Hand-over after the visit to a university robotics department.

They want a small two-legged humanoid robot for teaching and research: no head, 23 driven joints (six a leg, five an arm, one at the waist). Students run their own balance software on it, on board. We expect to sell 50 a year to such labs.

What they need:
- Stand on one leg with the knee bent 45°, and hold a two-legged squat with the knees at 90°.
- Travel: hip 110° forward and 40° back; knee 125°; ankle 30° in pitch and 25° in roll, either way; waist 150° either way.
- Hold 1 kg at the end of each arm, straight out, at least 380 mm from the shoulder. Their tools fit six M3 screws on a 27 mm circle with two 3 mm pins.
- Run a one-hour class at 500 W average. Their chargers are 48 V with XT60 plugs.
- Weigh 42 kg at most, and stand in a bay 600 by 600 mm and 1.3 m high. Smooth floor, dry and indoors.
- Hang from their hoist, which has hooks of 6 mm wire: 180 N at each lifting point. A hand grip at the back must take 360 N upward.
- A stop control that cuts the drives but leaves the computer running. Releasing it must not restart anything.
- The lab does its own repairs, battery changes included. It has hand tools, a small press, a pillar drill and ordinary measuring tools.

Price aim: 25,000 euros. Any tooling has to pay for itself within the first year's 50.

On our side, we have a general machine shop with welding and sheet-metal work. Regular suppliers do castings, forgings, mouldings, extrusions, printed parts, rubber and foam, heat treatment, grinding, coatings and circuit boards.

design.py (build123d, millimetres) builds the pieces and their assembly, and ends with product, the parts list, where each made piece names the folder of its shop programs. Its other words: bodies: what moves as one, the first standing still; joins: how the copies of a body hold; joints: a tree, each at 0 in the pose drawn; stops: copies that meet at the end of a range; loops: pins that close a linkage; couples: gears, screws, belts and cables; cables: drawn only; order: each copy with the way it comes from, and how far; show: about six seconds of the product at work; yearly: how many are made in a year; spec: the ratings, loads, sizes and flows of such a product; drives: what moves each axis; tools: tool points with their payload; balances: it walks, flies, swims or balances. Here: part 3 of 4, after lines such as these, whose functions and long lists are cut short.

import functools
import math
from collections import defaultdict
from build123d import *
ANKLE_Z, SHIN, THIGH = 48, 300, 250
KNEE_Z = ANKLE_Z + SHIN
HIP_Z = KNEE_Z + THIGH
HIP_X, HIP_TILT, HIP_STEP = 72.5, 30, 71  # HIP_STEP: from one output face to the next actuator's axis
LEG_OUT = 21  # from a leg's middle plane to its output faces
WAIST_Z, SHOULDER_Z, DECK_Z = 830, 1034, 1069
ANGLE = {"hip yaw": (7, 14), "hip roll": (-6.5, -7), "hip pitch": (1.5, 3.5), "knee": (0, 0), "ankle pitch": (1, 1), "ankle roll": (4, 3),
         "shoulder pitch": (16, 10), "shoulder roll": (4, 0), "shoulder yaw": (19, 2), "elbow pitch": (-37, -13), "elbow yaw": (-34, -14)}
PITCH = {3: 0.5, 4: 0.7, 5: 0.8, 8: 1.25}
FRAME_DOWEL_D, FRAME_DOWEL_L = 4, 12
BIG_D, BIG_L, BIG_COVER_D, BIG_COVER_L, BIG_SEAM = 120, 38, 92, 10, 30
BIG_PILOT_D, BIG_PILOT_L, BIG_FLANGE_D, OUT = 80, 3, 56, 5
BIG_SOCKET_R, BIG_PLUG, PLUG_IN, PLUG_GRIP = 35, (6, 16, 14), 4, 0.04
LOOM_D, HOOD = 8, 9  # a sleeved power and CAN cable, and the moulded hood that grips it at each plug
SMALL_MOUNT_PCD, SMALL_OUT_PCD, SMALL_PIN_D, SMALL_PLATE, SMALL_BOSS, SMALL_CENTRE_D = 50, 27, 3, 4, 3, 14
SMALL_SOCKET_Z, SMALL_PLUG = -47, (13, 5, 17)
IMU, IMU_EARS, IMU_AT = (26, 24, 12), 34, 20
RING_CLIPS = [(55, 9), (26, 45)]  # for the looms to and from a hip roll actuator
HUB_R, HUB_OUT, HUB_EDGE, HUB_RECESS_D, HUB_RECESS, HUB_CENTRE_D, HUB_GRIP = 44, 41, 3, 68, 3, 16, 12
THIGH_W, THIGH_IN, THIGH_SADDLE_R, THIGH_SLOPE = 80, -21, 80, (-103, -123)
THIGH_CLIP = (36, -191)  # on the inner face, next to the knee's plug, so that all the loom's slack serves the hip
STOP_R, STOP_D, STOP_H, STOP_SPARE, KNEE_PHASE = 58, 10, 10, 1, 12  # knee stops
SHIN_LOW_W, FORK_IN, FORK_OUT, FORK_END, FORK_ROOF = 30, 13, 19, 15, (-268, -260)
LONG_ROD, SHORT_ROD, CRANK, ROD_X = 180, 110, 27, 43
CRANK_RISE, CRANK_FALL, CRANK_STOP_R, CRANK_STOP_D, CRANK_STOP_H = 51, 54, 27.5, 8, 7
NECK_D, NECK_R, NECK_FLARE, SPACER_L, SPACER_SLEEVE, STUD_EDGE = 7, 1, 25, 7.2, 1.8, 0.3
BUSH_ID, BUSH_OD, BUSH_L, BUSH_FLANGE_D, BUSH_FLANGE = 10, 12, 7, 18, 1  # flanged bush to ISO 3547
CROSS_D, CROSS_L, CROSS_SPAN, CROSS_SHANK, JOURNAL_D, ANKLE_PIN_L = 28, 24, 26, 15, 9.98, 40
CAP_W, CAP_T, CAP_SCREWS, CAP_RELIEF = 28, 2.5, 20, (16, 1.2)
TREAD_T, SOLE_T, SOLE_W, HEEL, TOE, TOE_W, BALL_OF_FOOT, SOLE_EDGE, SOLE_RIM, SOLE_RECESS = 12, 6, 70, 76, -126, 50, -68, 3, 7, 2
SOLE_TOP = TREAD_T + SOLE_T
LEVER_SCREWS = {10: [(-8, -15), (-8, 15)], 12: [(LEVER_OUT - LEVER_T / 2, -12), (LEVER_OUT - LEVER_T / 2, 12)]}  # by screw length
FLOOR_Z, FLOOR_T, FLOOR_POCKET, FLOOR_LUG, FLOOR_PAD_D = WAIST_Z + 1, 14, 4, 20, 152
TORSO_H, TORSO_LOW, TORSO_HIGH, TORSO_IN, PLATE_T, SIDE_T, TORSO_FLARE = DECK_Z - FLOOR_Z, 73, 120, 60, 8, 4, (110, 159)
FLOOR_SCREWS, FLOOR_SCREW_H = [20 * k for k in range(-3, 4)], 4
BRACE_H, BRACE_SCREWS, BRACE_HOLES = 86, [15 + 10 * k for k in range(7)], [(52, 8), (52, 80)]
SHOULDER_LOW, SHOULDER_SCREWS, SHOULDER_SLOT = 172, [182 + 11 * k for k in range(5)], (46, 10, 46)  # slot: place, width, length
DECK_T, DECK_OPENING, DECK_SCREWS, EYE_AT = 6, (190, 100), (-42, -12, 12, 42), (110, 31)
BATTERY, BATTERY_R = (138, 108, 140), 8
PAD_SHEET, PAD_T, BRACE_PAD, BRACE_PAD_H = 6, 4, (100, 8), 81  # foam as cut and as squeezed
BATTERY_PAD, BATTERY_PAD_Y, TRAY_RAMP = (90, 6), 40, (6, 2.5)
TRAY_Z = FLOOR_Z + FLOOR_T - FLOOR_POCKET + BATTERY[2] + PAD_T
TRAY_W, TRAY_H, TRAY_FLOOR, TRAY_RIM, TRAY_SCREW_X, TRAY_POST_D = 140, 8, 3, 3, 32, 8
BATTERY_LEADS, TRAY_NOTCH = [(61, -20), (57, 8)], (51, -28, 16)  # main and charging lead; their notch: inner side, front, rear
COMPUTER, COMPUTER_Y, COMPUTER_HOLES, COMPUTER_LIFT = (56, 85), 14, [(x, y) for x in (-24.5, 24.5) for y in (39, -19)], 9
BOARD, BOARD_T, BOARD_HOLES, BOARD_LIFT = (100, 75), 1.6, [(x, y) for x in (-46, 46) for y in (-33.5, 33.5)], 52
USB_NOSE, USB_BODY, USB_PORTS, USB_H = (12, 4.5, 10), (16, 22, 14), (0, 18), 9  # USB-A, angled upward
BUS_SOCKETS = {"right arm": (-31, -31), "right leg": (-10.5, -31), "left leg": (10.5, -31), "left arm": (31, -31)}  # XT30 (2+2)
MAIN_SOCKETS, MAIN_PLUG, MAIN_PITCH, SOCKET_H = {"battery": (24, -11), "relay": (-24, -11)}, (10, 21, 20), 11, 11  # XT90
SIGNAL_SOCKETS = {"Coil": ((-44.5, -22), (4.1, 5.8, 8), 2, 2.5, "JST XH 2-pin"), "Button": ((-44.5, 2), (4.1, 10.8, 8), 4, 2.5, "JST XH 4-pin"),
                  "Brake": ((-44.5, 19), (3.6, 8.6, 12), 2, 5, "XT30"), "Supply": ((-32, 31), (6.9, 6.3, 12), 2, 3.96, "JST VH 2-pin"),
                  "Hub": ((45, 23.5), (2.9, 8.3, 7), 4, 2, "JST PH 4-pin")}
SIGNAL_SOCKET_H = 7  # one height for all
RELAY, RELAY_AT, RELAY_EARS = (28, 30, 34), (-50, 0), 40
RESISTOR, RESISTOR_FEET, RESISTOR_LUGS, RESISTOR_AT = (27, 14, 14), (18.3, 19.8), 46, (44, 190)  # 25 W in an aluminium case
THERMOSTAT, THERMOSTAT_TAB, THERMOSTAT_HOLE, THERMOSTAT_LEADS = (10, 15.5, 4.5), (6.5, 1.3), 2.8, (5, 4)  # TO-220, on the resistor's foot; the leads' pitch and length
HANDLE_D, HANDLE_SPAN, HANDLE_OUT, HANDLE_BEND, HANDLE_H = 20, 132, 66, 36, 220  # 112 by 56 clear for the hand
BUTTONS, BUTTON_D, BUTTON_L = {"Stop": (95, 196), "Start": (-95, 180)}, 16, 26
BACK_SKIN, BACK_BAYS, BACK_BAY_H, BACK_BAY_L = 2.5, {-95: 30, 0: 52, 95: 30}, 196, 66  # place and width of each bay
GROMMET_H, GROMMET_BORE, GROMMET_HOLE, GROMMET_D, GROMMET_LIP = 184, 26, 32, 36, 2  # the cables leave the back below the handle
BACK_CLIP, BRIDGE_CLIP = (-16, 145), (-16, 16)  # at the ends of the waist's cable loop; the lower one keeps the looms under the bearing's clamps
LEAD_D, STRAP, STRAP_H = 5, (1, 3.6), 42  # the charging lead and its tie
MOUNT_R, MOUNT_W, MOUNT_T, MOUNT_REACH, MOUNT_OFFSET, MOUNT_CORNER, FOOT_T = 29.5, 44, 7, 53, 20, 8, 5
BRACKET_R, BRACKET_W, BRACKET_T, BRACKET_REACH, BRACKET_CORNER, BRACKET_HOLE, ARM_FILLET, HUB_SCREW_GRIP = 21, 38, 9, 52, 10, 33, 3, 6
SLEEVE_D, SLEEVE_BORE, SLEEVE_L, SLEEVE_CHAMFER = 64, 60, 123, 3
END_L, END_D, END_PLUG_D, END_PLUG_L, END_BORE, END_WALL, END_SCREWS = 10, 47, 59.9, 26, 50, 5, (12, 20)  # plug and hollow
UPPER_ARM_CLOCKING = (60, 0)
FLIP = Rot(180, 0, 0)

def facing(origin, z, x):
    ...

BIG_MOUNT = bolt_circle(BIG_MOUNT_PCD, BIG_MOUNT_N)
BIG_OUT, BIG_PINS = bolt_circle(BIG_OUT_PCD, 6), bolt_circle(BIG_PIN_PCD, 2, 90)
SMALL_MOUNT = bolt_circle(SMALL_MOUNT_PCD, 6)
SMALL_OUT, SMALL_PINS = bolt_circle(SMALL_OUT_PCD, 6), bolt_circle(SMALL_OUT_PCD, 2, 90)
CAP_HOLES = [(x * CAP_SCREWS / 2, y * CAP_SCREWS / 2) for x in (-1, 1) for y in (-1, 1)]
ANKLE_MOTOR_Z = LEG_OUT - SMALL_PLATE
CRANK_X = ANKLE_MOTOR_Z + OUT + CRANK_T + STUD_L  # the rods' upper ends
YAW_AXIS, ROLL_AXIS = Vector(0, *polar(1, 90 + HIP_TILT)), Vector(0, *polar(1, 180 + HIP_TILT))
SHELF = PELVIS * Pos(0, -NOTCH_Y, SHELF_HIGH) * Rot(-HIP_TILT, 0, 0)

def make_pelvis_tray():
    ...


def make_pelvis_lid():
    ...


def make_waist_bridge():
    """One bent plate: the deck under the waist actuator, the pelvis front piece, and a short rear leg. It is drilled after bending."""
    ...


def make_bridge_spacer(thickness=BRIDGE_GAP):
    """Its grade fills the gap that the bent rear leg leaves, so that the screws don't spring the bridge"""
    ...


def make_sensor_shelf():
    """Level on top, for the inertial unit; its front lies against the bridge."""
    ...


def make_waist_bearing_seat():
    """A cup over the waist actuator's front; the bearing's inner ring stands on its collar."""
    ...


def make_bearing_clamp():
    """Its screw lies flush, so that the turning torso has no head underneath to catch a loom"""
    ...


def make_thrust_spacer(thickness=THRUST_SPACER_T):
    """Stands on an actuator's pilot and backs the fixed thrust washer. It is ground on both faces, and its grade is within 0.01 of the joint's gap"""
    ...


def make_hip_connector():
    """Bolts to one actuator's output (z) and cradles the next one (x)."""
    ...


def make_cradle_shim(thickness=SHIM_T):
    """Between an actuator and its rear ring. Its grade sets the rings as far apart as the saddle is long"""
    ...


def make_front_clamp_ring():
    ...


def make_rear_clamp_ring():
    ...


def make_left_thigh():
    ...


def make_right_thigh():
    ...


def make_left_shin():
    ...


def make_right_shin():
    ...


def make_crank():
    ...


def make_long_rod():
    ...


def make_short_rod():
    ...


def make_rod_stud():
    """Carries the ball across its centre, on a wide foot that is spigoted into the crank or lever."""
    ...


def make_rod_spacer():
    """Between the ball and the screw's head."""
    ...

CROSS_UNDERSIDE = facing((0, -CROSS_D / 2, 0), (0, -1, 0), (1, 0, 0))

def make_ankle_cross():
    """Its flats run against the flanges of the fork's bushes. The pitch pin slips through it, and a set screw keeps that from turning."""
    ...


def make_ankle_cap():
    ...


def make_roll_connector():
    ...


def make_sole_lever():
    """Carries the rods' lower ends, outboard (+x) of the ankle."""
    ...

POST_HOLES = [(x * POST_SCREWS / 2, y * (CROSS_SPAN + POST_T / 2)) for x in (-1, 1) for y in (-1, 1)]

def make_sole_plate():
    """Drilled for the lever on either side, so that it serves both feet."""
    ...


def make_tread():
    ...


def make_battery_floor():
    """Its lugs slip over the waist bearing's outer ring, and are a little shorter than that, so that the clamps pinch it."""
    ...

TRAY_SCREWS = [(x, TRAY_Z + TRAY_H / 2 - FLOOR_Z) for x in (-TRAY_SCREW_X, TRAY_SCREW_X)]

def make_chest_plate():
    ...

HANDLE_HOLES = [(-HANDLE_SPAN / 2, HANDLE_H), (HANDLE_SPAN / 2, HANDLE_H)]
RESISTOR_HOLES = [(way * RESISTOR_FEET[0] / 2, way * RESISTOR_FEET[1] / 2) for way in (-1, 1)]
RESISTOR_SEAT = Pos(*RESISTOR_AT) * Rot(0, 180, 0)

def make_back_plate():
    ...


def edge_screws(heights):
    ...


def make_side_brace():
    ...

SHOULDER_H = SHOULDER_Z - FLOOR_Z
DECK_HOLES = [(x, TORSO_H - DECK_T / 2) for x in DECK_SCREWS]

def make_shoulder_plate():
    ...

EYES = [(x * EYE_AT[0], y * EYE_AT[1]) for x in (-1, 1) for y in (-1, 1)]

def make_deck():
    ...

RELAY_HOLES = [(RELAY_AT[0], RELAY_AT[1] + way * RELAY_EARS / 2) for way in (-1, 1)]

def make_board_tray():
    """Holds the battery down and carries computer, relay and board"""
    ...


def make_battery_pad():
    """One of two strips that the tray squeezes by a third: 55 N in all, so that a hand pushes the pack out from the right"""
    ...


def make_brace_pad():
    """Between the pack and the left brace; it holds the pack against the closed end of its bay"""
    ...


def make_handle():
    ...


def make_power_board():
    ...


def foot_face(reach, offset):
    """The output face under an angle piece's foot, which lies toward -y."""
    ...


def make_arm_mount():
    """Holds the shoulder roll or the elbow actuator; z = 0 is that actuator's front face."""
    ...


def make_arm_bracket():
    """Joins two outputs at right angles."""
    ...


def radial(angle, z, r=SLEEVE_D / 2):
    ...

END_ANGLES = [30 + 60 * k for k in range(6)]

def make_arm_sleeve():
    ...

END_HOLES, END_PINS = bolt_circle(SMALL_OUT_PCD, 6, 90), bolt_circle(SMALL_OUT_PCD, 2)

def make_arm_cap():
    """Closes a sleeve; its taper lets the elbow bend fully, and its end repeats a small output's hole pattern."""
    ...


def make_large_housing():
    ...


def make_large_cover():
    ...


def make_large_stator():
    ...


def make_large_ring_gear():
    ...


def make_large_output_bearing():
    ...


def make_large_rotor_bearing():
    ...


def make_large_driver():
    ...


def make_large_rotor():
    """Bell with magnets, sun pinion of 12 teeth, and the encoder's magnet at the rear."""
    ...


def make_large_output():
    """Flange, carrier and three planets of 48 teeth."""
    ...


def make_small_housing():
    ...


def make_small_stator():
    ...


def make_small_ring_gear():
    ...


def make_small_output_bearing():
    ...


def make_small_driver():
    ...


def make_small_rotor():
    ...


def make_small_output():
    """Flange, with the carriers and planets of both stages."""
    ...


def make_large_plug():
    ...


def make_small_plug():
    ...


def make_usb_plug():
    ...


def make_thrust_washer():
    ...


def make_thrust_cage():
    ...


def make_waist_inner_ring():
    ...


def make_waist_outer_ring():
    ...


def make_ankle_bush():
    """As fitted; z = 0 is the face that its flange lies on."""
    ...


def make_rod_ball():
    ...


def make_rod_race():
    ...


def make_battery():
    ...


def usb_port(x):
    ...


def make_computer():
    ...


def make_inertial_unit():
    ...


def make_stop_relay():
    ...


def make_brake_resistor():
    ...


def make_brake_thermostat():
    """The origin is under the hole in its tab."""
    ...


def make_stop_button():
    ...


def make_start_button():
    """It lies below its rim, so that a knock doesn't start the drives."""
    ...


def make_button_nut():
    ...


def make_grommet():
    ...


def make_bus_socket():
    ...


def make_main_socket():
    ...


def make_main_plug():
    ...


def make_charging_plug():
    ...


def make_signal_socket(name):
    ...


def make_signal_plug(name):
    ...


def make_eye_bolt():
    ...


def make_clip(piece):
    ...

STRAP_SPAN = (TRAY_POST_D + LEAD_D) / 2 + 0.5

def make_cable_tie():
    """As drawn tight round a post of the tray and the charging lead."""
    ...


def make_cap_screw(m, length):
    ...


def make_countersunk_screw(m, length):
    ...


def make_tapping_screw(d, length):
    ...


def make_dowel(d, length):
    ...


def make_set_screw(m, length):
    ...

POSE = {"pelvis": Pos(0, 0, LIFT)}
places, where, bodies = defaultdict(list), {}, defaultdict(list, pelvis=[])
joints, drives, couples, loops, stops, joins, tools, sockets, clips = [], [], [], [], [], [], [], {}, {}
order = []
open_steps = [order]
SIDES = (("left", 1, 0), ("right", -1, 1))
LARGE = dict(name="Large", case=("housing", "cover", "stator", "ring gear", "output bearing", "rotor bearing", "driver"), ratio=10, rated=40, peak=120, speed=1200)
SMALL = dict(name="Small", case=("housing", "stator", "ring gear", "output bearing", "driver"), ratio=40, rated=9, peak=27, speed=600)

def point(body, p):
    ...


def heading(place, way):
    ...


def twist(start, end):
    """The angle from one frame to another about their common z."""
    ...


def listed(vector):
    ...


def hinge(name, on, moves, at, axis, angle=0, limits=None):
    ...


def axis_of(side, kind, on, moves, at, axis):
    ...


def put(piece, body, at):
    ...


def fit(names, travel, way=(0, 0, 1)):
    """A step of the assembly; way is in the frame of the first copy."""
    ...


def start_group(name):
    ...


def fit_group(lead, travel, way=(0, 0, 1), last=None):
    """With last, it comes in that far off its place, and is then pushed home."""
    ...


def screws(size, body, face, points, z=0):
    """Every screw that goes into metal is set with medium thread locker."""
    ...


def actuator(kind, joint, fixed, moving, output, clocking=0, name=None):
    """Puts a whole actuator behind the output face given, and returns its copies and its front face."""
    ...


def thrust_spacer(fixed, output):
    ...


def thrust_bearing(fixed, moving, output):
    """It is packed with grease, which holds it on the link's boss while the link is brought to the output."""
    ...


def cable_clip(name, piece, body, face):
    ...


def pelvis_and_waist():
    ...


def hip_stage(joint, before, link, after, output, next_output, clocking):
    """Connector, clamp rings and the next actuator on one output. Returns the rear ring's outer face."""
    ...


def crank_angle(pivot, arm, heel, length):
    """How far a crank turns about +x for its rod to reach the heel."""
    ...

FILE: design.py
def leg(side, way, yaw_output):
    yaw, roll, thigh, shin, cross, foot = (f"{side} {n}" for n in ("hip yaw link", "hip roll link", "thigh", "shin", "ankle cross", "foot"))
    x, title = way * HIP_X, side.title()
    lateral = lambda z, out=0: facing((x + way * out, 0, z), (way, 0, 0), (0, way, 0))
    axis_of(side, "hip roll", yaw, roll, (x, 0, HIP_Z), ROLL_AXIS * way)
    axis_of(side, "hip pitch", roll, thigh, (x, 0, HIP_Z), (1, 0, 0))
    axis_of(side, "knee", thigh, shin, (x, 0, KNEE_Z), (1, 0, 0))
    axis_of(side, "ankle pitch", shin, cross, (x, 0, ANKLE_Z), (1, 0, 0))
    axis_of(side, "ankle roll", cross, foot, (x, 0, ANKLE_Z), (0, -way, 0))

    roll_output = facing(Vector(x, 0, HIP_Z) - ROLL_AXIS * HIP_STEP, ROLL_AXIS, (way, 0, 0))
    back = hip_stage(f"{side} hip roll", "pelvis", yaw, roll, yaw_output, roll_output, 0)
    outboard = round(heading(back, (1, 0, 0)).X * way)
    (ax, ay), (bx, by) = RING_CLIPS
    cable_clip(f"{side} roll in", "Loom clip", yaw, back * Pos(outboard * ax, ay) * Rot(0, 0, -90))
    cable_clip(f"{side} roll out", "Loom clip", yaw, back * Pos(-outboard * bx, by) * Rot(0, 0, 90 + 90 * outboard))
    hip_stage(f"{side} hip pitch", yaw, roll, thigh, roll_output, lateral(HIP_Z, LEG_OUT), 90 + way * 18)

    thrust_spacer(roll, lateral(HIP_Z, LEG_OUT))
    start_group(thigh)
    lead = fit(put(f"{title} thigh", thigh, lateral(HIP_Z)), 10)
    copies, case = actuator(LARGE, f"{side} knee", thigh, shin, lateral(KNEE_Z, LEG_OUT), 90 + way * (KNEE_PHASE - 18))
    fit(copies, 60, (0, 0, -1))
    screws("M4x12", thigh, case, BIG_MOUNT, OUT)
    cable_clip(thigh, "Loom clip", thigh, facing((x + way * THIGH_IN, THIGH_CLIP[0], HIP_Z + THIGH_CLIP[1]), (-way, 0, 0), (0, 0, 1)))
    thrust_bearing(roll, thigh, lateral(HIP_Z, LEG_OUT))
    fit_group(lead, 80)
    screws("M5x20", thigh, lateral(HIP_Z, LEG_OUT), BIG_OUT, HUB_GRIP)

    thrust_spacer(thigh, lateral(KNEE_Z, LEG_OUT))
    start_group(shin)
    lead = fit(put(f"{title} shin", shin, lateral(KNEE_Z)), 10)
    cheeks = lateral(ANKLE_Z), lateral(ANKLE_Z) * FLIP
    for face in cheeks:  # drawn into the cheeks with a bolt
        bush = put("Ankle bush", shin, face * Pos(0, 0, FORK_IN) * FLIP)
        open_steps[-1].append({"put": [bush], "path": [listed(heading(where[bush], (0, 0, BUSH_L))), listed(heading(POSE[shin], (0, 0, -40)))]})
        joins.append([bush, lead, "press"])
    along = facing((x, 0, ANKLE_Z), (0, -1, 0), (1, 0, 0))
    fit(put("Ankle cross", cross, along), 40, (0, -1, 0))
    fit(put("Ankle pin", cross, lateral(ANKLE_Z) * Pos(0, 0, -ANKLE_PIN_L / 2)), ANKLE_PIN_L + 5)
    for face in cheeks:
        fit(put("Ankle cap", shin, face * Pos(0, 0, FORK_OUT)), 10)
        screws("M3x8", shin, face, CAP_HOLES, FORK_OUT + CAP_T)
    screws("set M4x8", cross, along * CROSS_UNDERSIDE, [(0, 0)], 8 + (BUSH_ID - CROSS_D) / 2)
    for k, face in enumerate((along, along * Rot(0, 180, 0))):
        start_group(f"{side} roll connector {k + 1}")
        post = fit(put("Roll connector", foot, face * Pos(0, 0, CROSS_SPAN)), 10)
        joins.append([fit(put("Ankle bush", foot, face * Pos(0, 0, CROSS_SPAN) * FLIP), 10), post, "press"])
        fit_group(post, 15)
    under = Pos(x, 0, TREAD_T) * Rot(0, 0, 90 - way * 90) * FLIP
    start_group(foot)
    sole = fit(put("Sole plate", foot, Pos(x, 0, TREAD_T)), 10)
    fit(put("Sole lever", foot, Pos(x, 0, SOLE_TOP) * Rot(0, 0, 90 - way * 90)), 10)
    for length, points in LEVER_SCREWS.items():
        screws(f"countersunk M4x{length}", foot, under, points)
    fit_group(sole, 50, (0, 0, -1))
    screws("countersunk M4x12", foot, under, POST_HOLES)
    joins.append([fit(put("Tread", foot, Pos(x, 0, 0)), 10, (0, 0, -1)), sole, "glue"])

    for level, length, arm in (("upper", LONG_ROD, CRANK), ("lower", SHORT_ROD, -CRANK)):
        crank, link, z = f"{side} {level} crank", f"{side} {level} rod", ANKLE_Z + length
        top, heel = Vector(x + way * CRANK_X, arm, z), Vector(x + way * ROD_X, arm, ANKLE_Z)
        angle = crank_angle(top - Vector(0, arm, 0), arm, (POSE[shin].inverse() * Pos(point(foot, heel))).position, length)
        hinge(crank, shin, crank, (x, 0, z), (1, 0, 0), angle, (-CRANK_FALL, CRANK_RISE) if arm > 0 else (-CRANK_RISE, CRANK_FALL))
        ends = joints[-1]["range"]
        output = facing((x + way * (ANKLE_MOTOR_Z + OUT), 0, z), (way, 0, 0), (0, arm, 0))
        copies, case = actuator(SMALL, crank, shin, crank, output)
        # The rods work as a differential: both motors serve each axis, and its figures are for that axis alone, near the middle of its range
        lever = (CRANK if arm > 0 else ROD_X) / CRANK
        drives[-1].update(zip(("joint", "with"), (f"{side} ankle pitch", f"{side} ankle roll")[::arm // CRANK]))
        drives[-1].update(rated=int(2 * lever * SMALL["rated"]), peak=int(2 * lever * SMALL["peak"]), speed=int(SMALL["speed"] / lever))
        fit(copies, 60, (0, 0, -1))
        screws("countersunk M3x8", shin, case, SMALL_MOUNT, SMALL_PLATE)
        stopped = [fit(put("Crank", crank, output), 10), lead]
        stops.extend({"joint": crank, "at": at, "between": stopped} for at in ends)
        screws("M3x10", crank, output, SMALL_OUT, HUB_SCREW_GRIP)
    for level, length, arm, piece in (("upper", LONG_ROD, CRANK, "Long rod"), ("lower", SHORT_ROD, -CRANK, "Short rod")):
        crank, link = f"{side} {level} crank", f"{side} {level} rod"
        ends = [(crank, Pos(0, arm, 0) * lateral(ANKLE_Z + length, CRANK_X)), (foot, Pos(0, arm, 0) * lateral(ANKLE_Z, ROD_X))]
        top, heel = (point(body, at.position) for body, at in ends)
        POSE[link] = facing(top, (across := heading(POSE[shin], (0, way, 0)).cross(top - heel)), (top - heel).cross(across))
        # The range is the rod's swing about the stud, which the ball doesn't limit; across the stud a rod tilts 2 degrees here and 31 at the foot
        joints.append({"name": link, "type": "ball", "on": crank, "moves": link, "at": listed(top), "axis": listed((top - heel).normalized()), "range": [-ROD_SWING, ROD_SWING]})
        loops.append({"between": [link, foot], "type": "ball", "at": listed(heel), "axis": listed(across.normalized())})
        start_group(link)
        bar = fit(put(piece, link, Location()), 10)
        for (body, at), y in zip(ends, (0, -length)):
            race = put("Rod race", link, Pos(0, y))
            joins.append([fit([race, put("Rod ball", body, at)], 10, (0, 0, -1)), bar, "press"])
            fit(put("Rod stud", body, at * FLIP), 10)
            fit(put("Rod spacer", body, at), 10)
        fit_group(bar, 20, sum((heading(POSE[link].inverse() * POSE[body] * at, (0, 0, 1)) for body, at in ends), Vector()).normalized())
        for body, at in ends:
            screws("M5x25", body, at, [(0, 0)], SPACER_L)
    thrust_bearing(thigh, shin, lateral(KNEE_Z, LEG_OUT))
    fit_group(lead, 80)
    screws("M5x20", shin, lateral(KNEE_Z, LEG_OUT), BIG_OUT, HUB_GRIP)


CHEST, BACK = facing((0, -TORSO_IN, FLOOR_Z), (0, -1, 0), (1, 0, 0)), facing((0, TORSO_IN, FLOOR_Z), (0, 1, 0), (-1, 0, 0))
TRAY = Pos(0, 0, TRAY_Z)
BOARD_TOP = TRAY * Pos(0, 0, BOARD_LIFT + BOARD_T)
COMPUTER_SEAT, LEAD_TIE = TRAY * Pos(0, COMPUTER_Y, COMPUTER_LIFT), TRAY * Pos(*BOARD_HOLES[-1], STRAP_H)
THERMOSTAT_SEAT = BACK * RESISTOR_SEAT * Pos(*RESISTOR_HOLES[1], 2)
PAD_SQUEEZE = (PAD_SHEET - PAD_T) / 2


def flank(way, x):
    return facing((way * x, 0, FLOOR_Z), (way, 0, 0), (0, way, 0))

def torso():
    start_group("back")
    back = fit(put("Back plate", "torso", BACK), 10)
    fit(put("Handle", "torso", BACK * Pos(0, HANDLE_H, PLATE_T)), 10)
    screws("M8x20", "torso", BACK * Rot(0, 180, 0), HANDLE_HOLES)
    for name, (x, h) in BUTTONS.items():
        fit(put(f"{name} button", "torso", BACK * Pos(x, h, PLATE_T)), 35)
        fit(put(f"{name} button nut", "torso", BACK * Pos(x, h, PLATE_T - BACK_SKIN)), 30, (0, 0, -1))
    fit(put("Grommet", "torso", BACK * Pos(0, GROMMET_H, PLATE_T)), 10)
    fit(put("Brake resistor", "torso", BACK * RESISTOR_SEAT), 10)
    screws("M3x8", "torso", BACK * RESISTOR_SEAT, RESISTOR_HOLES[:1], 2)
    fit(put("Brake thermostat", "torso", THERMOSTAT_SEAT), 20)
    screws("M3x10", "torso", THERMOSTAT_SEAT, [(0, 0)], THERMOSTAT_TAB[1])
    cable_clip("back", "Cable clip", "torso", BACK * Pos(*BACK_CLIP, PLATE_T))
    fit_group(back, 40)
    screws("M4x16", "torso", BACK, [(x, FLOOR_SCREW_H) for x in FLOOR_SCREWS], PLATE_T)
    battery = fit(put("Battery", "torso", TRAY * Pos(0, 0, -PAD_T - BATTERY[2])), 30)
    for y in (-BATTERY_PAD_Y, BATTERY_PAD_Y):
        joins.append([fit(put("Battery pad", "torso", TRAY * Pos(0, y, -PAD_T - PAD_SQUEEZE)), 10), battery, "glue"])
    start_group("electronics")
    tray = fit(put("Board tray", "torso", TRAY), 10)
    computer = fit(put("Computer", "torso", COMPUTER_SEAT), 60)
    screws("tapping 2.2x6.5", "torso", COMPUTER_SEAT, COMPUTER_HOLES, BOARD_T)
    fit(put("Stop relay", "torso", TRAY * Pos(*RELAY_AT, TRAY_H + 3)), 60)
    screws("tapping 2.9x9.5", "torso", TRAY, RELAY_HOLES, TRAY_H + 5)
    board = fit(put("Power board", "torso", TRAY * Pos(0, 0, BOARD_LIFT)), 10)
    soldered = [("Bus", name, "Large", spot, 90, SOCKET_H) for name, spot in BUS_SOCKETS.items()] + [("Main", name, "Main", spot, 90, SOCKET_H) for name, spot in MAIN_SOCKETS.items()]
    for kind, name, size, (x, y), turn, height in soldered + [(name, name, name, entry[0], 0, SIGNAL_SOCKET_H) for name, entry in SIGNAL_SOCKETS.items()]:
        at = BOARD_TOP * Pos(x, y) * Rot(0, 0, turn)
        joins.append([fit(put(f"{kind} socket", "torso", at), 10), board, "solder"])
        sockets[name] = size, "torso", [at * Pos(0, 0, height)], joins[-1][0]
    screws("tapping 2.9x9.5", "torso", TRAY, BOARD_HOLES, BOARD_LIFT + BOARD_T)
    fit_group(tray, 130, (0, -1, 0))
    screws("tapping 2.9x13", "torso", BACK, TRAY_SCREWS, PLATE_T - 3)
    for x in USB_PORTS:
        joins.append([fit(put("USB plug", "torso", COMPUTER_SEAT * usb_port(x)), USB_NOSE[2] + 5), computer, "press"])
    fit(put("Chest plate", "torso", CHEST), 20)
    screws("M4x16", "torso", CHEST, [(x, FLOOR_SCREW_H) for x in FLOOR_SCREWS], PLATE_T)
    screws("tapping 2.9x13", "torso", CHEST, TRAY_SCREWS, PLATE_T - 3)
    joins.append([put("Cable tie", "torso", LEAD_TIE), tray, "tie"])
    order.append({"put": joins[-1][:1], "in_place": "tied"})
    joins.append([fit(put("Brace pad", "torso", flank(1, TORSO_LOW - PAD_T - PAD_SQUEEZE) * Pos(0, BRACE_PAD_H)), 10), battery, "glue"])
    for side, way, _ in SIDES:
        fit(put("Side brace", "torso", flank(way, TORSO_LOW)), 10)
        screws("M4x10", "torso", flank(way, TORSO_LOW), edge_screws(BRACE_SCREWS), SIDE_T)
        wall = flank(way, TORSO_HIGH)
        joint = axis_of(side, "shoulder pitch", "torso", f"{side} shoulder", (0, 0, SHOULDER_Z), (1, 0, 0))
        start_group(joint)
        plate = fit(put("Shoulder plate", "torso", wall), 10)
        copies, case = actuator(SMALL, joint, "torso", f"{side} shoulder", wall * Pos(0, SHOULDER_H, OUT) * Rot(0, 0, 90), -90)
        fit(copies, 15, (0, 0, -1))
        screws("M3x8", "torso", case, SMALL_MOUNT, SMALL_PLATE)
        fit_group(plate, 60)
        screws("M4x10", "torso", wall, edge_screws(SHOULDER_SCREWS), SIDE_T)
    fit(put("Deck", "torso", Pos(0, 0, DECK_Z - DECK_T)), 20)
    for _, way, _ in SIDES:
        screws("M3x10", "torso", flank(way, TORSO_HIGH), DECK_HOLES, SIDE_T)
    fit([put("Eye bolt", "torso", Pos(x, y, DECK_Z) * Rot(0, 0, -20)) for x, y in EYES], 15)


def arm_stage(side, kinds, links, mount, clocking, below=None):
    """Mount, actuator, bracket, and the sleeve with its own actuator: once from the shoulder, once from the elbow."""
    carrier, bracket, sleeve = links
    foot = mount * foot_face(MOUNT_REACH, MOUNT_OFFSET)
    fit(put("Arm mount", carrier, mount), 10, (0, 1, 0))
    screws("M3x12", carrier, foot, SMALL_OUT, SMALL_BOSS + FOOT_T)
    outward = heading(mount, (0, 0, 1))
    output = facing((mount * Pos(0, 0, OUT)).position, outward, Vector(0, 0, 1).cross(outward))
    copies, case = actuator(SMALL, f"{side} {kinds[0]}", carrier, bracket, output, twist(output, mount))
    fit(copies, 15, (0, 0, -1))
    screws("M3x8", carrier, case, SMALL_MOUNT, SMALL_PLATE)
    top = output * foot_face(BRACKET_REACH, MOUNT_OFFSET + OUT)
    start_group(sleeve)
    copies, case = actuator(SMALL, f"{side} {kinds[1]}", sleeve, bracket, top, clocking)
    fit(put("Arm sleeve", sleeve, case), 10)
    fit(copies, SLEEVE_L + 10, (0, 0, -1))
    screws("countersunk M3x8", sleeve, case, SMALL_MOUNT, SMALL_PLATE)
    end = top * Pos(0, 0, -OUT - SLEEVE_L)
    cap = fit(put("Arm cap", sleeve, end), END_PLUG_L + 5, (0, 0, -1))
    for angle in END_ANGLES:
        screws("M3x6", sleeve, end * radial(angle, 0), [(0, z) for z in END_SCREWS])
    pins = [put("Dowel", sleeve, end * Pos(x, y, -END_L - 4)) for x, y in END_PINS]  # for the elbow's mount, or for the lab's tool
    fit(pins, 10, (0, 0, -1))
    joins.extend([pin, cap, "press"] for pin in pins)
    if below:
        cap = arm_stage(side, *below)
    lead = fit(put("Arm bracket", bracket, output), 10, (0, 1, 0))
    screws("M3x12", bracket, top, SMALL_OUT, SMALL_BOSS + FOOT_T)
    fit_group(lead, 20)
    screws("M3x10", bracket, output, SMALL_OUT, HUB_SCREW_GRIP)
    return cap


ARM_X = TORSO_HIGH + OUT + MOUNT_REACH
SLEEVE_REACH = BRACKET_REACH + OUT + SLEEVE_L + END_L
ELBOW_Z = SHOULDER_Z - SLEEVE_REACH - MOUNT_REACH


def arm(side, way, k):
    shoulder, upper_bracket, upper, lower_bracket, fore = (f"{side} {n}" for n in ("shoulder", "shoulder bracket", "upper arm", "elbow bracket", "forearm"))
    x = way * ARM_X
    axis_of(side, "shoulder roll", shoulder, upper_bracket, (x, 0, SHOULDER_Z), (0, -way, 0))
    axis_of(side, "shoulder yaw", upper_bracket, upper, (x, 0, SHOULDER_Z - BRACKET_REACH), (0, 0, way))
    axis_of(side, "elbow pitch", upper, lower_bracket, (x, 0, ELBOW_Z), (1, 0, 0))
    axis_of(side, "elbow yaw", lower_bracket, fore, (x, 0, ELBOW_Z - BRACKET_REACH), (0, 0, way))
    elbow = ("elbow pitch", "elbow yaw"), (upper, lower_bracket, fore), facing((x + way * MOUNT_OFFSET, 0, ELBOW_Z), (way, 0, 0), (0, -way, 0)), 0
    cap = arm_stage(side, ("shoulder roll", "shoulder yaw"), (shoulder, upper_bracket, upper), facing((x, -MOUNT_OFFSET, SHOULDER_Z), (0, -1, 0), (0, 0, -way)), UPPER_ARM_CLOCKING[k], elbow)
    tools.append({"on": cap, "at": listed(point(fore, (x, 0, ELBOW_Z - SLEEVE_REACH))), "payload_kg": 1})


ROD_SWING = 62

yaw_outputs = pelvis_and_waist()
for side, way, _ in SIDES:
    leg(side, way, yaw_outputs[side])
torso()
for side, way, k in SIDES:
    arm(side, way, k)


# Electrics
# 48 V: the 15 Ah pack, through its own protection (6 mm2 leads, XT90). Its plug is the main switch.
# 48 V drives, 39 A lasting and 70 A peak: the 40 A main fuse, the stop relay, and a fuse for each bus, 15 A for a leg and 5 A for an arm.
#   200 rpm is a large drive's speed without load. Its driver draws 15 A at most, which gives 120 N m up to 30 rpm and 40 N m up to 115;
#   a small one's draws 4 A. The computer shares out each bus: a leg gets 15 A lasting and 30 A for 0.1 s, which its plugs and fuse bear.
#   The start button precharges the buses, the relay closes and holds itself, and the stop button breaks its coil. Releasing that restarts nothing.
#   The computer reads the coil's and the buses' voltage, and so sees a stop or a welded contact. The drives have no brakes.
#   Over 57 V a chopper puts the brake resistor on the buses, 480 W, whether the relay is open or the pack is full.
#   The resistor has a slow 2 A fuse of its own. That carries its lasting 25 W and a single stop of 50 J, and opens on a stuck chopper's 8 A
#   in about 0.2 s, after 90 J of the 600 that it bears. A thermostat on its foot, in the coil's own lead and clear of the precharge, opens the relay at 80 C.
#   The computer reads the chopper's switch too, and opens the relay if that is stuck or the fuse has gone.
# 5 V, 3 A: the board's converter, on a 3 A fuse of its own ahead of the main one, for the computer and, over USB, the inertial unit.
# 3.3 V, 0.3 A: the CAN channels.
# Each actuator has its own driver and two encoders, and passes power and CAN from one socket to the other. The four buses, all 2.5 mm2:
#   left leg: hip yaw, hip roll, hip pitch, knee, lower and upper ankle motor;  right leg: the waist, then the same;
#   each arm: shoulder pitch, roll and yaw, elbow pitch and yaw. Each has 120 ohms on the board, and the last drive's terminator is switched in.

cables = []
PLUGS = {"Large": (HOOD, *BIG_PLUG[1:]), "Small": (SMALL_PLUG[0], HOOD, SMALL_PLUG[2]), "Main": MAIN_PLUG, **{name: entry[1] for name, entry in SIGNAL_SOCKETS.items()}}


def plug(name, k=0, toward=None, brought=None):
    """Puts a plug into a socket. Its cable leaves from the end, or from the side that looks most nearly toward a direction.
    Where the socket lies in a gap, the plug is brought in front of it from the side."""
    size, body, mouths, holder = sockets[name]
    at, (wide, thick, long) = mouths[k], PLUGS[size]
    joins.append([fit(put(f"{size} plug", body, at), PLUG_IN + 2), holder, "press"])
    if brought:
        order[-1] = {"put": order[-1]["put"], "path": [listed(heading(POSE[body] * at, (0, 0, PLUG_IN + (5 if size == "Small" else 1)))), *[listed(heading(POSE[body], move)) for move in brought]]}
    faces = [((0, 0, long - PLUG_IN), (0, 0, 1))]
    if toward:
        faces = [((x * wide / 2, y * thick / 2, long - PLUG_IN - HOOD / 2), (x, y, 0)) for x, y in ((1, 0), (-1, 0), (0, 1), (0, -1))]
    spot, way = max(faces, key=lambda face: heading(at, face[1]).dot(Vector(toward or (0, 0, 1))))
    return body, (at * Pos(spot)).position, heading(at, way)


def cable(d, colour, *route):
    """From its first point to its last; at both, the direction points away from the terminal."""
    spots = [point(stop[0], stop[1]) for stop in route]
    ways = [(b - a).normalized() for a, b in zip(spots, spots[1:])]
    through = []
    for k, stop in enumerate(route):
        way = heading(POSE[stop[0]], stop[2]) * (-1 if k == len(ways) else 1) if stop[2:] and stop[2] else ways[k - 1] + ways[k]
        through.append([stop[0], listed(spots[k]), listed(way.normalized())])
    cables.append({"d": d, "finish": f"{colour} rubber", "through": through})


def loom(way, *route):
    """A sleeved power and CAN cable; the points between its plugs are given as for the left side."""
    cable(LOOM_D, "black", *[stop if len(stop) > 2 else (stop[0], (way * stop[1][0], *stop[1][1:])) for stop in route])


def socket_toward(name, direction):
    mouths = sockets[name][2]
    return int((mouths[1].position - mouths[0].position).dot(Vector(direction)) > 0)


def end(name, where_on_case, toward=None, brought=None):
    return plug(name, socket_toward(name, where_on_case), toward, brought)


UPWARD, DOWNWARD, FORWARD, BACKWARD = (0, 0, 1), (0, 0, -1), (0, -1, 0), (0, 1, 0)


def clipped(name, way, across=0, lift=0):
    """A cable's place in a clip, which it passes in the direction nearest to way."""
    body, at = clips[name]
    along = heading(at, (0, 1, 0))
    return body, (at * Pos(-across, 0, lift)).position, along * math.copysign(1, along.dot(Vector(way)))


WAIST_LOOP = [("torso", (14, 106, 915)), ("pelvis", (54, 188, 853)), ("pelvis", (74, 232, 773)), ("pelvis", (53, 208, 705)), ("pelvis", (14, 150, 708))]


def waist_loop(across, lift):
    """One cable's place in the bundle that hangs between the two clips: 500 long, of which half a turn each way takes 435"""
    spread = Vector(2 * across, 0, 0)
    return [clipped("back", DOWNWARD, across, -lift), *[(body, spread + spot, None) for body, spot in WAIST_LOOP], clipped("bridge", UPWARD, across, lift)]


def arm_looms(side, way):
    shoulder, upper, fore = f"{side} shoulder", f"{side} upper arm", f"{side} forearm"
    pitch, roll, yaw, elbow, wrist = (f"{side} {n}" for n in ("shoulder pitch", "shoulder roll", "shoulder yaw", "elbow pitch", "elbow yaw"))
    outward, inward = (way, 0, 0), (-way, 0, 0)
    loom(way, plug(f"{side} arm"), ("torso", (41, -33, 1081)), ("torso", (65, -37, 1079)), end(pitch, FORWARD, UPWARD))
    if way > 0:
        loom(way, end(pitch, BACKWARD, outward), ("torso", (125, 47, 1036)), ("torso", (163, 79, 1047)), ("torso", (170, 87, 1088)), (shoulder, (168, 68, 1102)), (shoulder, (174, 40, 1100)), end(roll, UPWARD))
        loom(way, end(roll, DOWNWARD, BACKWARD), (upper, (197, 87, 999)), (upper, (217, 106, 965)), (upper, (218, 78, 931)), end(yaw, BACKWARD))
        loom(way, end(yaw, FORWARD), (upper, (145, -79, 910)), (upper, (135, -113, 875)), (upper, (116, -115, 840)), (upper, (103, -79, 817)), end(elbow, FORWARD, inward))
        loom(way, end(elbow, BACKWARD), (upper, (207, 99, 737)), (fore, (181, 115, 722)), end(wrist, BACKWARD))
    else:
        loom(way, end(pitch, BACKWARD, DOWNWARD), ("torso", (96, 39, 986)), ("torso", (140, 57, 986)), (shoulder, (173, 88, 1028)), (shoulder, (179, 69, 1064)), end(roll, UPWARD, BACKWARD))
        loom(way, end(roll, DOWNWARD, outward), (upper, (245, 26, 1007)), (upper, (270, 6, 981)), (upper, (252, -2, 942)), end(yaw, outward))
        loom(way, end(yaw, inward, FORWARD, [(0, -120, 0)]), (upper, (153, -41, 906)), (upper, (153, -27, 840)), end(elbow, FORWARD, UPWARD))  # inboard of the elbow's crook
        loom(way, end(elbow, BACKWARD, outward), (upper, (208, 42, 778)), (fore, (189, 111, 730)), (fore, (175, 99, 696)), end(wrist, BACKWARD))


def leg_looms(side, way):
    yaw_link, roll_link, thigh, shin = (f"{side} {n}" for n in ("hip yaw link", "hip roll link", "thigh", "shin"))
    yaw, roll, pitch, knee, upper, lower = (f"{side} {n}" for n in ("hip yaw", "hip roll", "hip pitch", "knee", "upper crank", "lower crank"))
    outward, inward = (way, 0, 0), (-way, 0, 0)
    down_the_back = [("torso", (8, -12, 1084)), ("torso", (5, 34, 1070)), ("torso", (4, 54, 1033)), ("torso", (5, 74, 1005)), *waist_loop(way * (LOOM_D / 2 + 0.1), -1)]
    if way > 0:
        loom(way, plug("left leg"), *down_the_back, ("pelvis", (18, 96, 786)), ("pelvis", (53, 89, 795)), ("pelvis", (80, 73, 789)), end(yaw, BACKWARD, BACKWARD))
    else:
        loom(way, plug("right leg"), *down_the_back, ("pelvis", (22, 88, 787)), ("pelvis", (61, 61, 792)), ("pelvis", (71, 21, 778)), end("waist", (-1, 0, 0), outward))
        loom(way, end("waist", (1, 0, 0), FORWARD), ("pelvis", (-17, -38, 770)), ("pelvis", (27, -36, 762)), ("pelvis", (59, 0, 757)), end(yaw, BACKWARD, FORWARD, [(-45, 0, 0), (0, 120, 80)]))
    loom(way, end(yaw, FORWARD, outward), ("pelvis", (123, 3, 749)), clipped(f"{side} lid", BACKWARD), ("pelvis", (114, 70, 783)), ("pelvis", (112, 121, 773)),
         (yaw_link, (156, 141, 727)), (yaw_link, (159, 123, 679)), clipped(f"{side} roll in", inward), end(roll, outward, outward))
    loom(way, end(roll, inward, DOWNWARD), clipped(f"{side} roll out", DOWNWARD), (yaw_link, (31, 137, 590)), (yaw_link, (18, 102, 559)), (roll_link, (22, 40, 545)), end(pitch, BACKWARD, DOWNWARD))
    to_the_knee = [clipped(thigh, FORWARD), (thigh, (43, 21, 413)), (thigh, (37, 9, 402))]  # nothing grips the loom between the hip's plug and this clip
    if way > 0:
        loom(way, end(pitch, FORWARD, BACKWARD), (thigh, (23, 7, 504)), (thigh, (5, 37, 370)), (thigh, (13, 57, 357)), (thigh, (29, 74, 363)), (thigh, (42, 77, 383)), (thigh, (44, 58, 410)), *to_the_knee, end(knee, UPWARD, UPWARD))
    else:
        loom(way, end(pitch, FORWARD), (thigh, (3, -19, 559)), (thigh, (-1, 26, 505)), (thigh, (19, 102, 458)), (thigh, (19, 105, 429)), (thigh, (23, 85, 410)), *to_the_knee, end(knee, UPWARD, UPWARD))
    if way > 0:
        loom(way, end(knee, DOWNWARD, BACKWARD), (thigh, (40, 42, 289)), (shin, (62, 73, 263)), (shin, (96, 112, 213)), (shin, (75, 113, 170)), (shin, (49, 80, 156)), end(lower, BACKWARD))
    else:
        loom(way, end(knee, DOWNWARD, BACKWARD), (thigh, (28, 46, 286)), (shin, (3, 83, 245)), (shin, (17, 130, 208)), (shin, (39, 112, 167)), (shin, (42, 59, 159)), end(lower, BACKWARD))
    loom(way, end(lower, FORWARD), (shin, (43, -79, 193)), end(upper, FORWARD))


def cores(name, count, pitch):
    """Puts a plug on the board, and returns where its wires leave."""
    body, spot, way = plug(name)
    along = heading(sockets[name][2][0], (0, pitch, 0))
    return [(body, spot + along * (k - (count - 1) / 2), way) for k in range(count)]


def torso_wiring():
    pins = {name: cores(name, count, pitch) for name, (_, _, count, pitch, _) in SIGNAL_SOCKETS.items()}
    feed, switched = cores("battery", 2, MAIN_PITCH), cores("relay", 2, MAIN_PITCH)
    via = lambda *spots, shift=Vector(): [("torso", Vector(spot) + shift) for spot in spots]
    pack = lambda k, y: ("torso", (BATTERY_LEADS[k][0], BATTERY_LEADS[k][1] + y, TRAY_Z - PAD_T), UPWARD)
    relay = lambda y: ("torso", (RELAY_AT[0] - 9, y, TRAY_Z + TRAY_H + 3 + RELAY[2]), UPWARD)
    button = lambda name, x: ("torso", (BACK * Pos(*BUTTONS[name], PLATE_T - BUTTON_L)).position + (x, 0, 0), FORWARD)
    lug = lambda way: ("torso", (BACK * RESISTOR_SEAT * Pos(way * RESISTOR_LUGS / 2, 1.5, RESISTOR[2] / 2)).position, UPWARD)
    sensor_end = THERMOSTAT[1] + THERMOSTAT_LEADS[1] - THERMOSTAT_HOLE
    sensor = lambda way: ("torso", (THERMOSTAT_SEAT * Pos(way * THERMOSTAT_LEADS[0] / 2, sensor_end, THERMOSTAT[2] / 2)).position, UPWARD)
    usb = lambda k: ("torso", (COMPUTER_SEAT * usb_port(USB_PORTS[k]) * Pos(0, USB_BODY[1] - USB_NOSE[1], USB_BODY[2] / 2)).position, UPWARD)
    cable(5.5, "black", pack(0, -3), *via((62, -25, 1053), (49, -20, 1083)), feed[0])
    cable(5.5, "red", pack(0, 3), *via((61, -13, 1054), (42, -6, 1086)), feed[1])
    cable(5.5, "red", relay(8), *via((-60, 8, 1066), (-36, -3, 1086)), switched[0])
    cable(5.5, "red", relay(-2), *via((-63, -5, 1062), (-47, -10, 1082)), switched[1])
    cable(1.5, "red", pins["Coil"][0], *via((-40, -17, 1060), (-37, 18, 1065), (-35, 36, 1061)), sensor(1))
    cable(1.5, "red", sensor(-1), *via((-39, 52, 1054), (-52, 14, 1050), (-50, 4, 1048)), relay(-12.5))
    cable(1.5, "black", relay(-9.5), *via((-59, -12, 1058), (-50, -18, 1061)), pins["Coil"][1])
    for k, (colour, way) in enumerate((("red", -1), ("black", 1))):
        along_x, along_y, along_z = (Vector(axis) * way for axis in ((1, 0, 0), BACKWARD, UPWARD))
        cable(1.5, "white", button("Start", 3 * way), *via((81, 30, 1017), (47, 49, 1035), (-1, 57, 1051), (-19, 19, 1060), shift=along_z), *via((-36, 6, 1063), shift=along_y), pins["Button"][k])
        cable(1.5, colour, pins["Supply"][k], *via((-30, 41, 1067), (-18, 52, 1043), shift=along_x), ("torso", (COMPUTER_SEAT * Pos(1.5 * way - 22, 32, BOARD_T)).position, UPWARD))
    cable(1.5, "blue", button("Stop", -3), *via((-91, 27, 1050), (-67, 25, 1077), (-48, 8, 1064)), pins["Button"][3])
    cable(1.5, "green", button("Stop", 3), *via((-85, 29, 1047), (-62, 18, 1070), (-52, 7, 1065)), pins["Button"][2])
    cable(2.5, "red", lug(-1), *via((-72, 49, 1048), (-64, 31, 1078)), pins["Brake"][0])
    cable(2.5, "red", lug(1), *via((-21, 51, 1036), (-16, 41, 1071), (-34, 26, 1077)), pins["Brake"][1])
    cable(3, "black", usb(1), *via((20, -42, 1043), (22, -42, 1068), (14, -4, 1075), (38, 16, 1072)), ("torso", (pins["Hub"][1][1] + pins["Hub"][2][1]) / 2, UPWARD))
    imu = (SHELF * Pos(0, IMU_AT + IMU[1] / 2, IMU[2] / 2)).position
    cable(3, "black", usb(0), *via((-1, -25, 1034), (0, 28, 1014), (0, 67, 1010)), *waist_loop(0, 5),
          ("pelvis", (13, 95, 790)), ("pelvis", (35, 67, 786)), ("pelvis", (36, 42, 772)), ("pelvis", (26, 21, 762)), ("pelvis", imu, BACKWARD))
    charging = facing((52, 0, 1122), (0.6, 0, 0.8), (0, 1, 0))
    fit(put("Charging plug", "torso", charging), 20)
    cable(LEAD_D, "red", pack(1, 0), ("torso", (LEAD_TIE * Pos(STRAP_SPAN - 0.3, 0)).position, UPWARD), ("torso", (63, 23, 1066)), ("torso", (44, 5, 1099)), ("torso", (charging * Pos(0, 0, -PLUG_IN)).position, heading(charging, DOWNWARD)))


for side, way, _ in SIDES:
    leg_looms(side, way)
    arm_looms(side, way)
torso_wiring()


def copies(name, piece):
    return [at * piece for at in places[name]]


if __name__ == "__main__":
    assembly = Compound(children=[
        *copies("Pelvis tray", make_pelvis_tray()),  # Pelvis tray
        *copies("Large housing", make_large_housing()),  # Large housing
        *copies("Large cover", make_large_cover()),  # Large cover
        *copies("Large stator", make_large_stator()),  # Large stator
        *copies("Large ring gear", make_large_ring_gear()),  # Large ring gear
        *copies("Large output bearing", make_large_output_bearing()),  # Large output bearing
        *copies("Large rotor bearing", make_large_rotor_bearing()),  # Large rotor bearing
        *copies("Large driver", make_large_driver()),  # Large driver
        *copies("Large rotor", make_large_rotor()),  # Large rotor
        *copies("Large output", make_large_output()),  # Large output
        *copies("Screw M4x12", make_cap_screw(4, 12)),  # Screw M4x12
        *copies("Pelvis lid", make_pelvis_lid()),  # Pelvis lid
        *copies("Waist bridge", make_waist_bridge()),  # Waist bridge
        *copies("Sensor shelf", make_sensor_shelf()),  # Sensor shelf
        *copies("Inertial unit", make_inertial_unit()),  # Inertial unit
        *copies("Screw M3x6", make_cap_screw(3, 6)),  # Screw M3x6
        *copies("Screw M3x10", make_cap_screw(3, 10)),  # Screw M3x10
        *copies("Cable clip", make_clip("Cable clip")),  # Cable clip
        *copies("Loom clip", make_clip("Loom clip")),  # Loom clip
        *copies("Frame dowel", make_dowel(FRAME_DOWEL_D, FRAME_DOWEL_L)),  # Frame dowel
        *copies("Bridge spacer", make_bridge_spacer()),  # Bridge spacer
        *copies("Screw M4x8", make_cap_screw(4, 8)),  # Screw M4x8
        *copies("Waist bearing seat", make_waist_bearing_seat()),  # Waist bearing seat
        *copies("Screw countersunk M4x12", make_countersunk_screw(4, 12)),  # Screw countersunk M4x12
        *copies("Waist inner ring", make_waist_inner_ring()),  # Waist inner ring
        *copies("Waist outer ring", make_waist_outer_ring()),  # Waist outer ring
        *copies("Bearing clamp", make_bearing_clamp()),  # Bearing clamp
        *copies("Thrust spacer", make_thrust_spacer()),  # Thrust spacer
        *copies("Thrust washer", make_thrust_washer()),  # Thrust washer
        *copies("Thrust cage", make_thrust_cage()),  # Thrust cage
        *copies("Battery floor", make_battery_floor()),  # Battery floor
        *copies("Screw M5x12", make_cap_screw(5, 12)),  # Screw M5x12
        *copies("Hip connector", make_hip_connector()),  # Hip connector
        *copies("Front clamp ring", make_front_clamp_ring()),  # Front clamp ring
        *copies("Rear clamp ring", make_rear_clamp_ring()),  # Rear clamp ring
        *copies("Cradle shim", make_cradle_shim()),  # Cradle shim
        *copies("Screw M4x45", make_cap_screw(4, 45)),  # Screw M4x45
        *copies("Left thigh", make_left_thigh()),  # Left thigh
        *copies("Screw M5x20", make_cap_screw(5, 20)),  # Screw M5x20
        *copies("Left shin", make_left_shin()),  # Left shin
        *copies("Ankle cross", make_ankle_cross()),  # Ankle cross
        *copies("Ankle pin", make_dowel(BUSH_ID, ANKLE_PIN_L)),  # Ankle pin
        *copies("Ankle bush", make_ankle_bush()),  # Ankle bush
        *copies("Screw set M4x8", make_set_screw(4, 8)),  # Screw set M4x8
        *copies("Ankle cap", make_ankle_cap()),  # Ankle cap
        *copies("Screw M3x8", make_cap_screw(3, 8)),  # Screw M3x8
        *copies("Roll connector", make_roll_connector()),  # Roll connector
        *copies("Sole plate", make_sole_plate()),  # Sole plate
        *copies("Sole lever", make_sole_lever()),  # Sole lever
        *copies("Screw countersunk M4x10", make_countersunk_screw(4, 10)),  # Screw countersunk M4x10
        *copies("Tread", make_tread()),  # Tread
        *copies("Small housing", make_small_housing()),  # Small housing
        *copies("Small stator", make_small_stator()),  # Small stator
        *copies("Small ring gear", make_small_ring_gear()),  # Small ring gear
        *copies("Small output bearing", make_small_output_bearing()),  # Small output bearing
        *copies("Small driver", make_small_driver()),  # Small driver
        *copies("Small rotor", make_small_rotor()),  # Small rotor
        *copies("Small output", make_small_output()),  # Small output
        *copies("Crank", make_crank()),  # Crank
        *copies("Long rod", make_long_rod()),  # Long rod
        *copies("Rod race", make_rod_race()),  # Rod race
        *copies("Rod ball", make_rod_ball()),  # Rod ball
        *copies("Rod stud", make_rod_stud()),  # Rod stud
        *copies("Rod spacer", make_rod_spacer()),  # Rod spacer
        *copies("Screw M5x25", make_cap_screw(5, 25)),  # Screw M5x25
        *copies("Short rod", make_short_rod()),  # Short rod
        *copies("Right thigh", make_right_thigh()),  # Right thigh
        *copies("Right shin", make_right_shin()),  # Right shin
        *copies("Back plate", make_back_plate()),  # Back plate
        *copies("Handle", make_handle()),  # Handle
        *copies("Screw M8x20", make_cap_screw(8, 20)),  # Screw M8x20
        *copies("Stop button", make_stop_button()),  # Stop button
        *copies("Stop button nut", make_button_nut()),  # Stop button nut
        *copies("Start button", make_start_button()),  # Start button
        *copies("Start button nut", make_button_nut()),  # Start button nut
        *copies("Grommet", make_grommet()),  # Grommet
        *copies("Brake resistor", make_brake_resistor()),  # Brake resistor
        *copies("Brake thermostat", make_brake_thermostat()),  # Brake thermostat
        *copies("Screw M4x16", make_cap_screw(4, 16)),  # Screw M4x16
        *copies("Battery", make_battery()),  # Battery
        *copies("Battery pad", make_battery_pad()),  # Battery pad
        *copies("Board tray", make_board_tray()),  # Board tray
        *copies("Computer", make_computer()),  # Computer
        *copies("Screw tapping 2.2x6.5", make_tapping_screw(2.2, 6.5)),  # Screw tapping 2.2x6.5
        *copies("Stop relay", make_stop_relay()),  # Stop relay
        *copies("Screw tapping 2.9x9.5", make_tapping_screw(2.9, 9.5)),  # Screw tapping 2.9x9.5
        *copies("Power board", make_power_board()),  # Power board
        *copies("Bus socket", make_bus_socket()),  # Bus socket
        *copies("Main socket", make_main_socket()),  # Main socket
        *copies("Coil socket", make_signal_socket("Coil")),  # Coil socket
        *copies("Button socket", make_signal_socket("Button")),  # Button socket
        *copies("Brake socket", make_signal_socket("Brake")),  # Brake socket
        *copies("Supply socket", make_signal_socket("Supply")),  # Supply socket
        *copies("Hub socket", make_signal_socket("Hub")),  # Hub socket
        *copies("Screw tapping 2.9x13", make_tapping_screw(2.9, 13)),  # Screw tapping 2.9x13
        *copies("Chest plate", make_chest_plate()),  # Chest plate
        *copies("Cable tie", make_cable_tie()),  # Cable tie
        *copies("Brace pad", make_brace_pad()),  # Brace pad
        *copies("Side brace", make_side_brace()),  # Side brace
        *copies("Screw M4x10", make_cap_screw(4, 10)),  # Screw M4x10
        *copies("Shoulder plate", make_shoulder_plate()),  # Shoulder plate
        *copies("Deck", make_deck()),  # Deck
        *copies("Eye bolt", make_eye_bolt()),  # Eye bolt
        *copies("Arm mount", make_arm_mount()),  # Arm mount
        *copies("Screw M3x12", make_cap_screw(3, 12)),  # Screw M3x12
        *copies("Arm sleeve", make_arm_sleeve()),  # Arm sleeve
        *copies("Screw countersunk M3x8", make_countersunk_screw(3, 8)),  # Screw countersunk M3x8
        *copies("Arm cap", make_arm_cap()),  # Arm cap
        *copies("Dowel", make_dowel(SMALL_PIN_D, 8)),  # Dowel
        *copies("Arm bracket", make_arm_bracket()),  # Arm bracket
        *copies("Large plug", make_large_plug()),  # Large plug
        *copies("Small plug", make_small_plug()),  # Small plug
        *copies("Main plug", make_main_plug()),  # Main plug
        *copies("Coil plug", make_signal_plug("Coil")),  # Coil plug
        *copies("Button plug", make_signal_plug("Button")),  # Button plug
        *copies("Brake plug", make_signal_plug("Brake")),  # Brake plug
        *copies("Supply plug", make_signal_plug("Supply")),  # Supply plug
        *copies("Hub plug", make_signal_plug("Hub")),  # Hub plug
        *copies("USB plug", make_usb_plug()),  # USB plug
        *copies("Charging plug", make_charging_plug()),  # Charging plug
    ])

SILVER, BLACK = "#c9cdd0 anodised", "#1b1c1e anodised"
AL, AL_HARD = "aluminium 6061-T6", "aluminium 7075-T6"
BIG_UNIT = "planetary reducer actuator 120 x 53, 48 V, 10:1, 120 N m, with driver and two encoders"
SMALL_UNIT = "planetary reducer actuator 57 x 57, 48 V, 40:1, 27 N m, with driver and two encoders"


def made(name, material=AL, finish=SILVER):
    return {name: {"folder": name.lower().replace(" ", "_"), "material": material, "finish": finish}}


def bought(name, sold_as, finish, material, grams, *threads):
    return {name: {"bought": sold_as, "finish": finish, "material": material, "grams": grams, **({"threads": sum(threads, [])} if threads else {})}}


def threads(m, points, start, end, male=False, pitch=None):
    return [{"male": male, "d": m, "pitch": pitch or PITCH[m], "from": listed((x, y, start)), "to": listed((x, y, end))} for x, y in points]


def screw_standard(name):
    *kind, size = name.split()[1:]
    return {"": "ISO4762", "countersunk": "ISO10642", "set": "ISO4026", "tapping": "TAPPING"}["".join(kind)] + " " + size


def stance(**angles):
    move = {"waist": angles.pop("waist", 0)}
    for kind, posed in ANGLE.items():
        for side, _, k in SIDES:
            move[f"{side} {kind}"] = round(angles.get(kind.replace(" ", "_"), (0, 0))[k] - posed[k], 1)
    return move


def stride(lead, lifted=False):
    pair = lambda ahead, behind: (ahead, behind)[::lead]
    legs = dict(hip_pitch=pair(-55, -6), knee=pair(90, 12), ankle_pitch=pair(-22, -6)) if lifted else dict(hip_pitch=pair(-24, 8), knee=pair(16, 18), ankle_pitch=pair(8, -22))
    return stance(**legs, waist=-12 * lead, hip_roll=pair(6, -2), ankle_roll=pair(-6, 2), shoulder_pitch=pair(28, -32), shoulder_roll=(14, 14), elbow_pitch=pair(-25, -65))


SHOW = [(stride(1, True), 0.9), (stride(1), 0.6), (stride(-1, True), 0.8), (stride(-1), 0.6),
        (stance(hip_yaw=(20, 20), hip_roll=(12, 12), hip_pitch=(-40, -40), knee=(68, 68), ankle_pitch=(-28, -28), ankle_roll=(-8, -8), shoulder_pitch=(-75, -75), shoulder_roll=(10, 10), elbow_pitch=(-30, -30)), 1.1),
        (stance(waist=50, shoulder_pitch=(-45, -45), shoulder_roll=(50, 50), shoulder_yaw=(50, -45), elbow_pitch=(-95, -95), elbow_yaw=(60, 60)), 1.1),
        ({name: 0 for name in stance()}, 1)]

product = {
    "name": "Headless 23-axis research biped",
    "yearly": 50,

    "pieces": {
        **{k: v for name in ("Pelvis tray", "Pelvis lid", "Sensor shelf", "Waist bearing seat", "Hip connector", "Front clamp ring", "Rear clamp ring", "Left thigh", "Right thigh", "Left shin", "Right shin",
                             "Ankle cap", "Roll connector", "Battery floor", "Chest plate", "Back plate", "Side brace", "Shoulder plate", "Deck", "Arm sleeve", "Arm cap")
           for k, v in made(name).items()},
        **{k: v for name in ("Sole plate", "Arm mount", "Arm bracket") for k, v in made(name, AL_HARD).items()},
        **{k: v for name in ("Crank", "Long rod", "Short rod", "Sole lever") for k, v in made(name, AL_HARD, BLACK).items()},
        **made("Waist bridge", "aluminium 5052-H32"),
        **made("Bridge spacer", finish="aluminium"),
        **made("Thrust spacer", "steel C45", "blackened steel"),
        **made("Ankle cross", "alloy steel 42CrMo4", "blackened steel"),
        **made("Rod stud", "alloy steel 42CrMo4", "blackened steel"),
        **made("Rod spacer", "alloy steel 42CrMo4", "blackened steel"),
        **made("Cradle shim", "stainless steel 304", "stainless steel"),
        **made("Bearing clamp", "stainless steel 304", "stainless steel"),
        **made("Handle", "aluminium 6061-T4", BLACK),
        **made("Tread", "rubber", "black rubber"),
        **made("Battery pad", "foam", "black foam"),
        **made("Brace pad", "foam", "black foam"),
        **made("Board tray", "PA12", "black plastic"),
        **made("Power board", "FR4", "green plastic"),
        **bought("Large housing", BIG_UNIT, BLACK, AL, 270, threads(4, BIG_MOUNT, 0, -8)),
        **bought("Large cover", BIG_UNIT, BLACK, AL, 190, threads(4, BIG_MOUNT, -BIG_L, 7 - BIG_L)),
        **bought("Large stator", BIG_UNIT, "copper", "electrical steel M270-35A", 330),
        **bought("Large ring gear", BIG_UNIT, "steel", "alloy steel 42CrMo4", 95),
        **bought("Large output bearing", BIG_UNIT, "steel", "bearing steel 100Cr6", 80),
        **bought("Large rotor bearing", BIG_UNIT, "steel", "bearing steel 100Cr6", 5),
        **bought("Large driver", BIG_UNIT, "green plastic", "FR4", 30),
        **bought("Large rotor", BIG_UNIT, "dark grey paint", "steel C45", 190),
        **bought("Large output", BIG_UNIT, "steel", "alloy steel 42CrMo4", 180, threads(5, BIG_OUT, OUT, OUT - 9)),
        **bought("Small housing", SMALL_UNIT, BLACK, AL, 105, threads(3, SMALL_MOUNT, 0, -6)),
        **bought("Small stator", SMALL_UNIT, "copper", "electrical steel M270-35A", 65),
        **bought("Small ring gear", SMALL_UNIT, "steel", "alloy steel 42CrMo4", 45),
        **bought("Small output bearing", SMALL_UNIT, "steel", "bearing steel 100Cr6", 20),
        **bought("Small driver", SMALL_UNIT, "green plastic", "FR4", 10),
        **bought("Small rotor", SMALL_UNIT, "dark grey paint", "steel C45", 40),
        **bought("Small output", SMALL_UNIT, "steel", "alloy steel 42CrMo4", 90, threads(3, SMALL_OUT, OUT, OUT - 5)),
        **bought("Thrust washer", "needle thrust bearing AXK 6085 with AS washers", "steel", "bearing steel 100Cr6", 22),
        **bought("Thrust cage", "needle thrust bearing AXK 6085 with AS washers", "steel", "bearing steel 100Cr6", 33),
        **bought("Waist inner ring", "ball bearing 61826, 130 x 165 x 18", "steel", "bearing steel 100Cr6", 330),
        **bought("Waist outer ring", "ball bearing 61826, 130 x 165 x 18", "steel", "bearing steel 100Cr6", 560),
        **bought("Ankle bush", "flanged plain bearing bush 10 x 12 x 7, steel-backed and PTFE-lined, 250 MPa static", "steel", "steel DC01", 3),
        "Ankle pin": {"bought": "ISO2338 10x40"},
        **bought("Rod ball", "spherical plain bearing GE8 C, PTFE-lined", "steel", "bearing steel 100Cr6", 4),
        **bought("Rod race", "spherical plain bearing GE8 C, PTFE-lined", "steel", "bearing steel 100Cr6", 4),
        **bought("Battery", "lithium-ion battery pack 48 V 15 Ah, 13S3P, with protection board for 40 A lasting and 90 A peak, and thermistor", "#1670d8 plastic", "PVC", 3000),
        **bought("Computer", "single-board computer 85 x 56, 8 GB, 5 V 15 W, with heat sink", "dark grey paint", "FR4", 85),
        **bought("Inertial unit", "USB inertial measurement unit 5 V 0.3 W", BLACK, AL, 12),
        **bought("Stop relay", "DC power relay 60 V 80 A, coil 48 V 2 W", "black plastic", "PBT-GF30 V0", 60),
        **bought("Stop button", "emergency stop switch 16 mm, normally closed, 60 V 5 A", "#c0281e plastic", "PC", 16, threads(BUTTON_D, [(0, 0)], 0, -12, True, 1)),
        **bought("Start button", "push button switch 16 mm, momentary, normally open, 60 V 5 A", "#1f8a3c plastic", "PC", 9, threads(BUTTON_D, [(0, 0)], 0, -12, True, 1)),
        **{k: v for name in BUTTONS for k, v in bought(f"{name} button nut", "panel nut M16x1", "black plastic", "PA6", 1, threads(BUTTON_D, [(0, 0)], 0, -4, False, 1)).items()},
        **bought("Brake resistor", "wirewound resistor in an aluminium case, 6.8 ohm, 25 W lasting, 600 J in a pulse", "#b89a3c anodised", AL, 14),
        **bought("Brake thermostat", "bimetal thermostat TO-220, normally closed, opens at 80 C, 48 V 0.5 A", "black plastic", "PPS-GF40", 2),
        **bought("Grommet", "open cable grommet for a 32 mm hole, 26 mm bore", "black rubber", "rubber", 3),
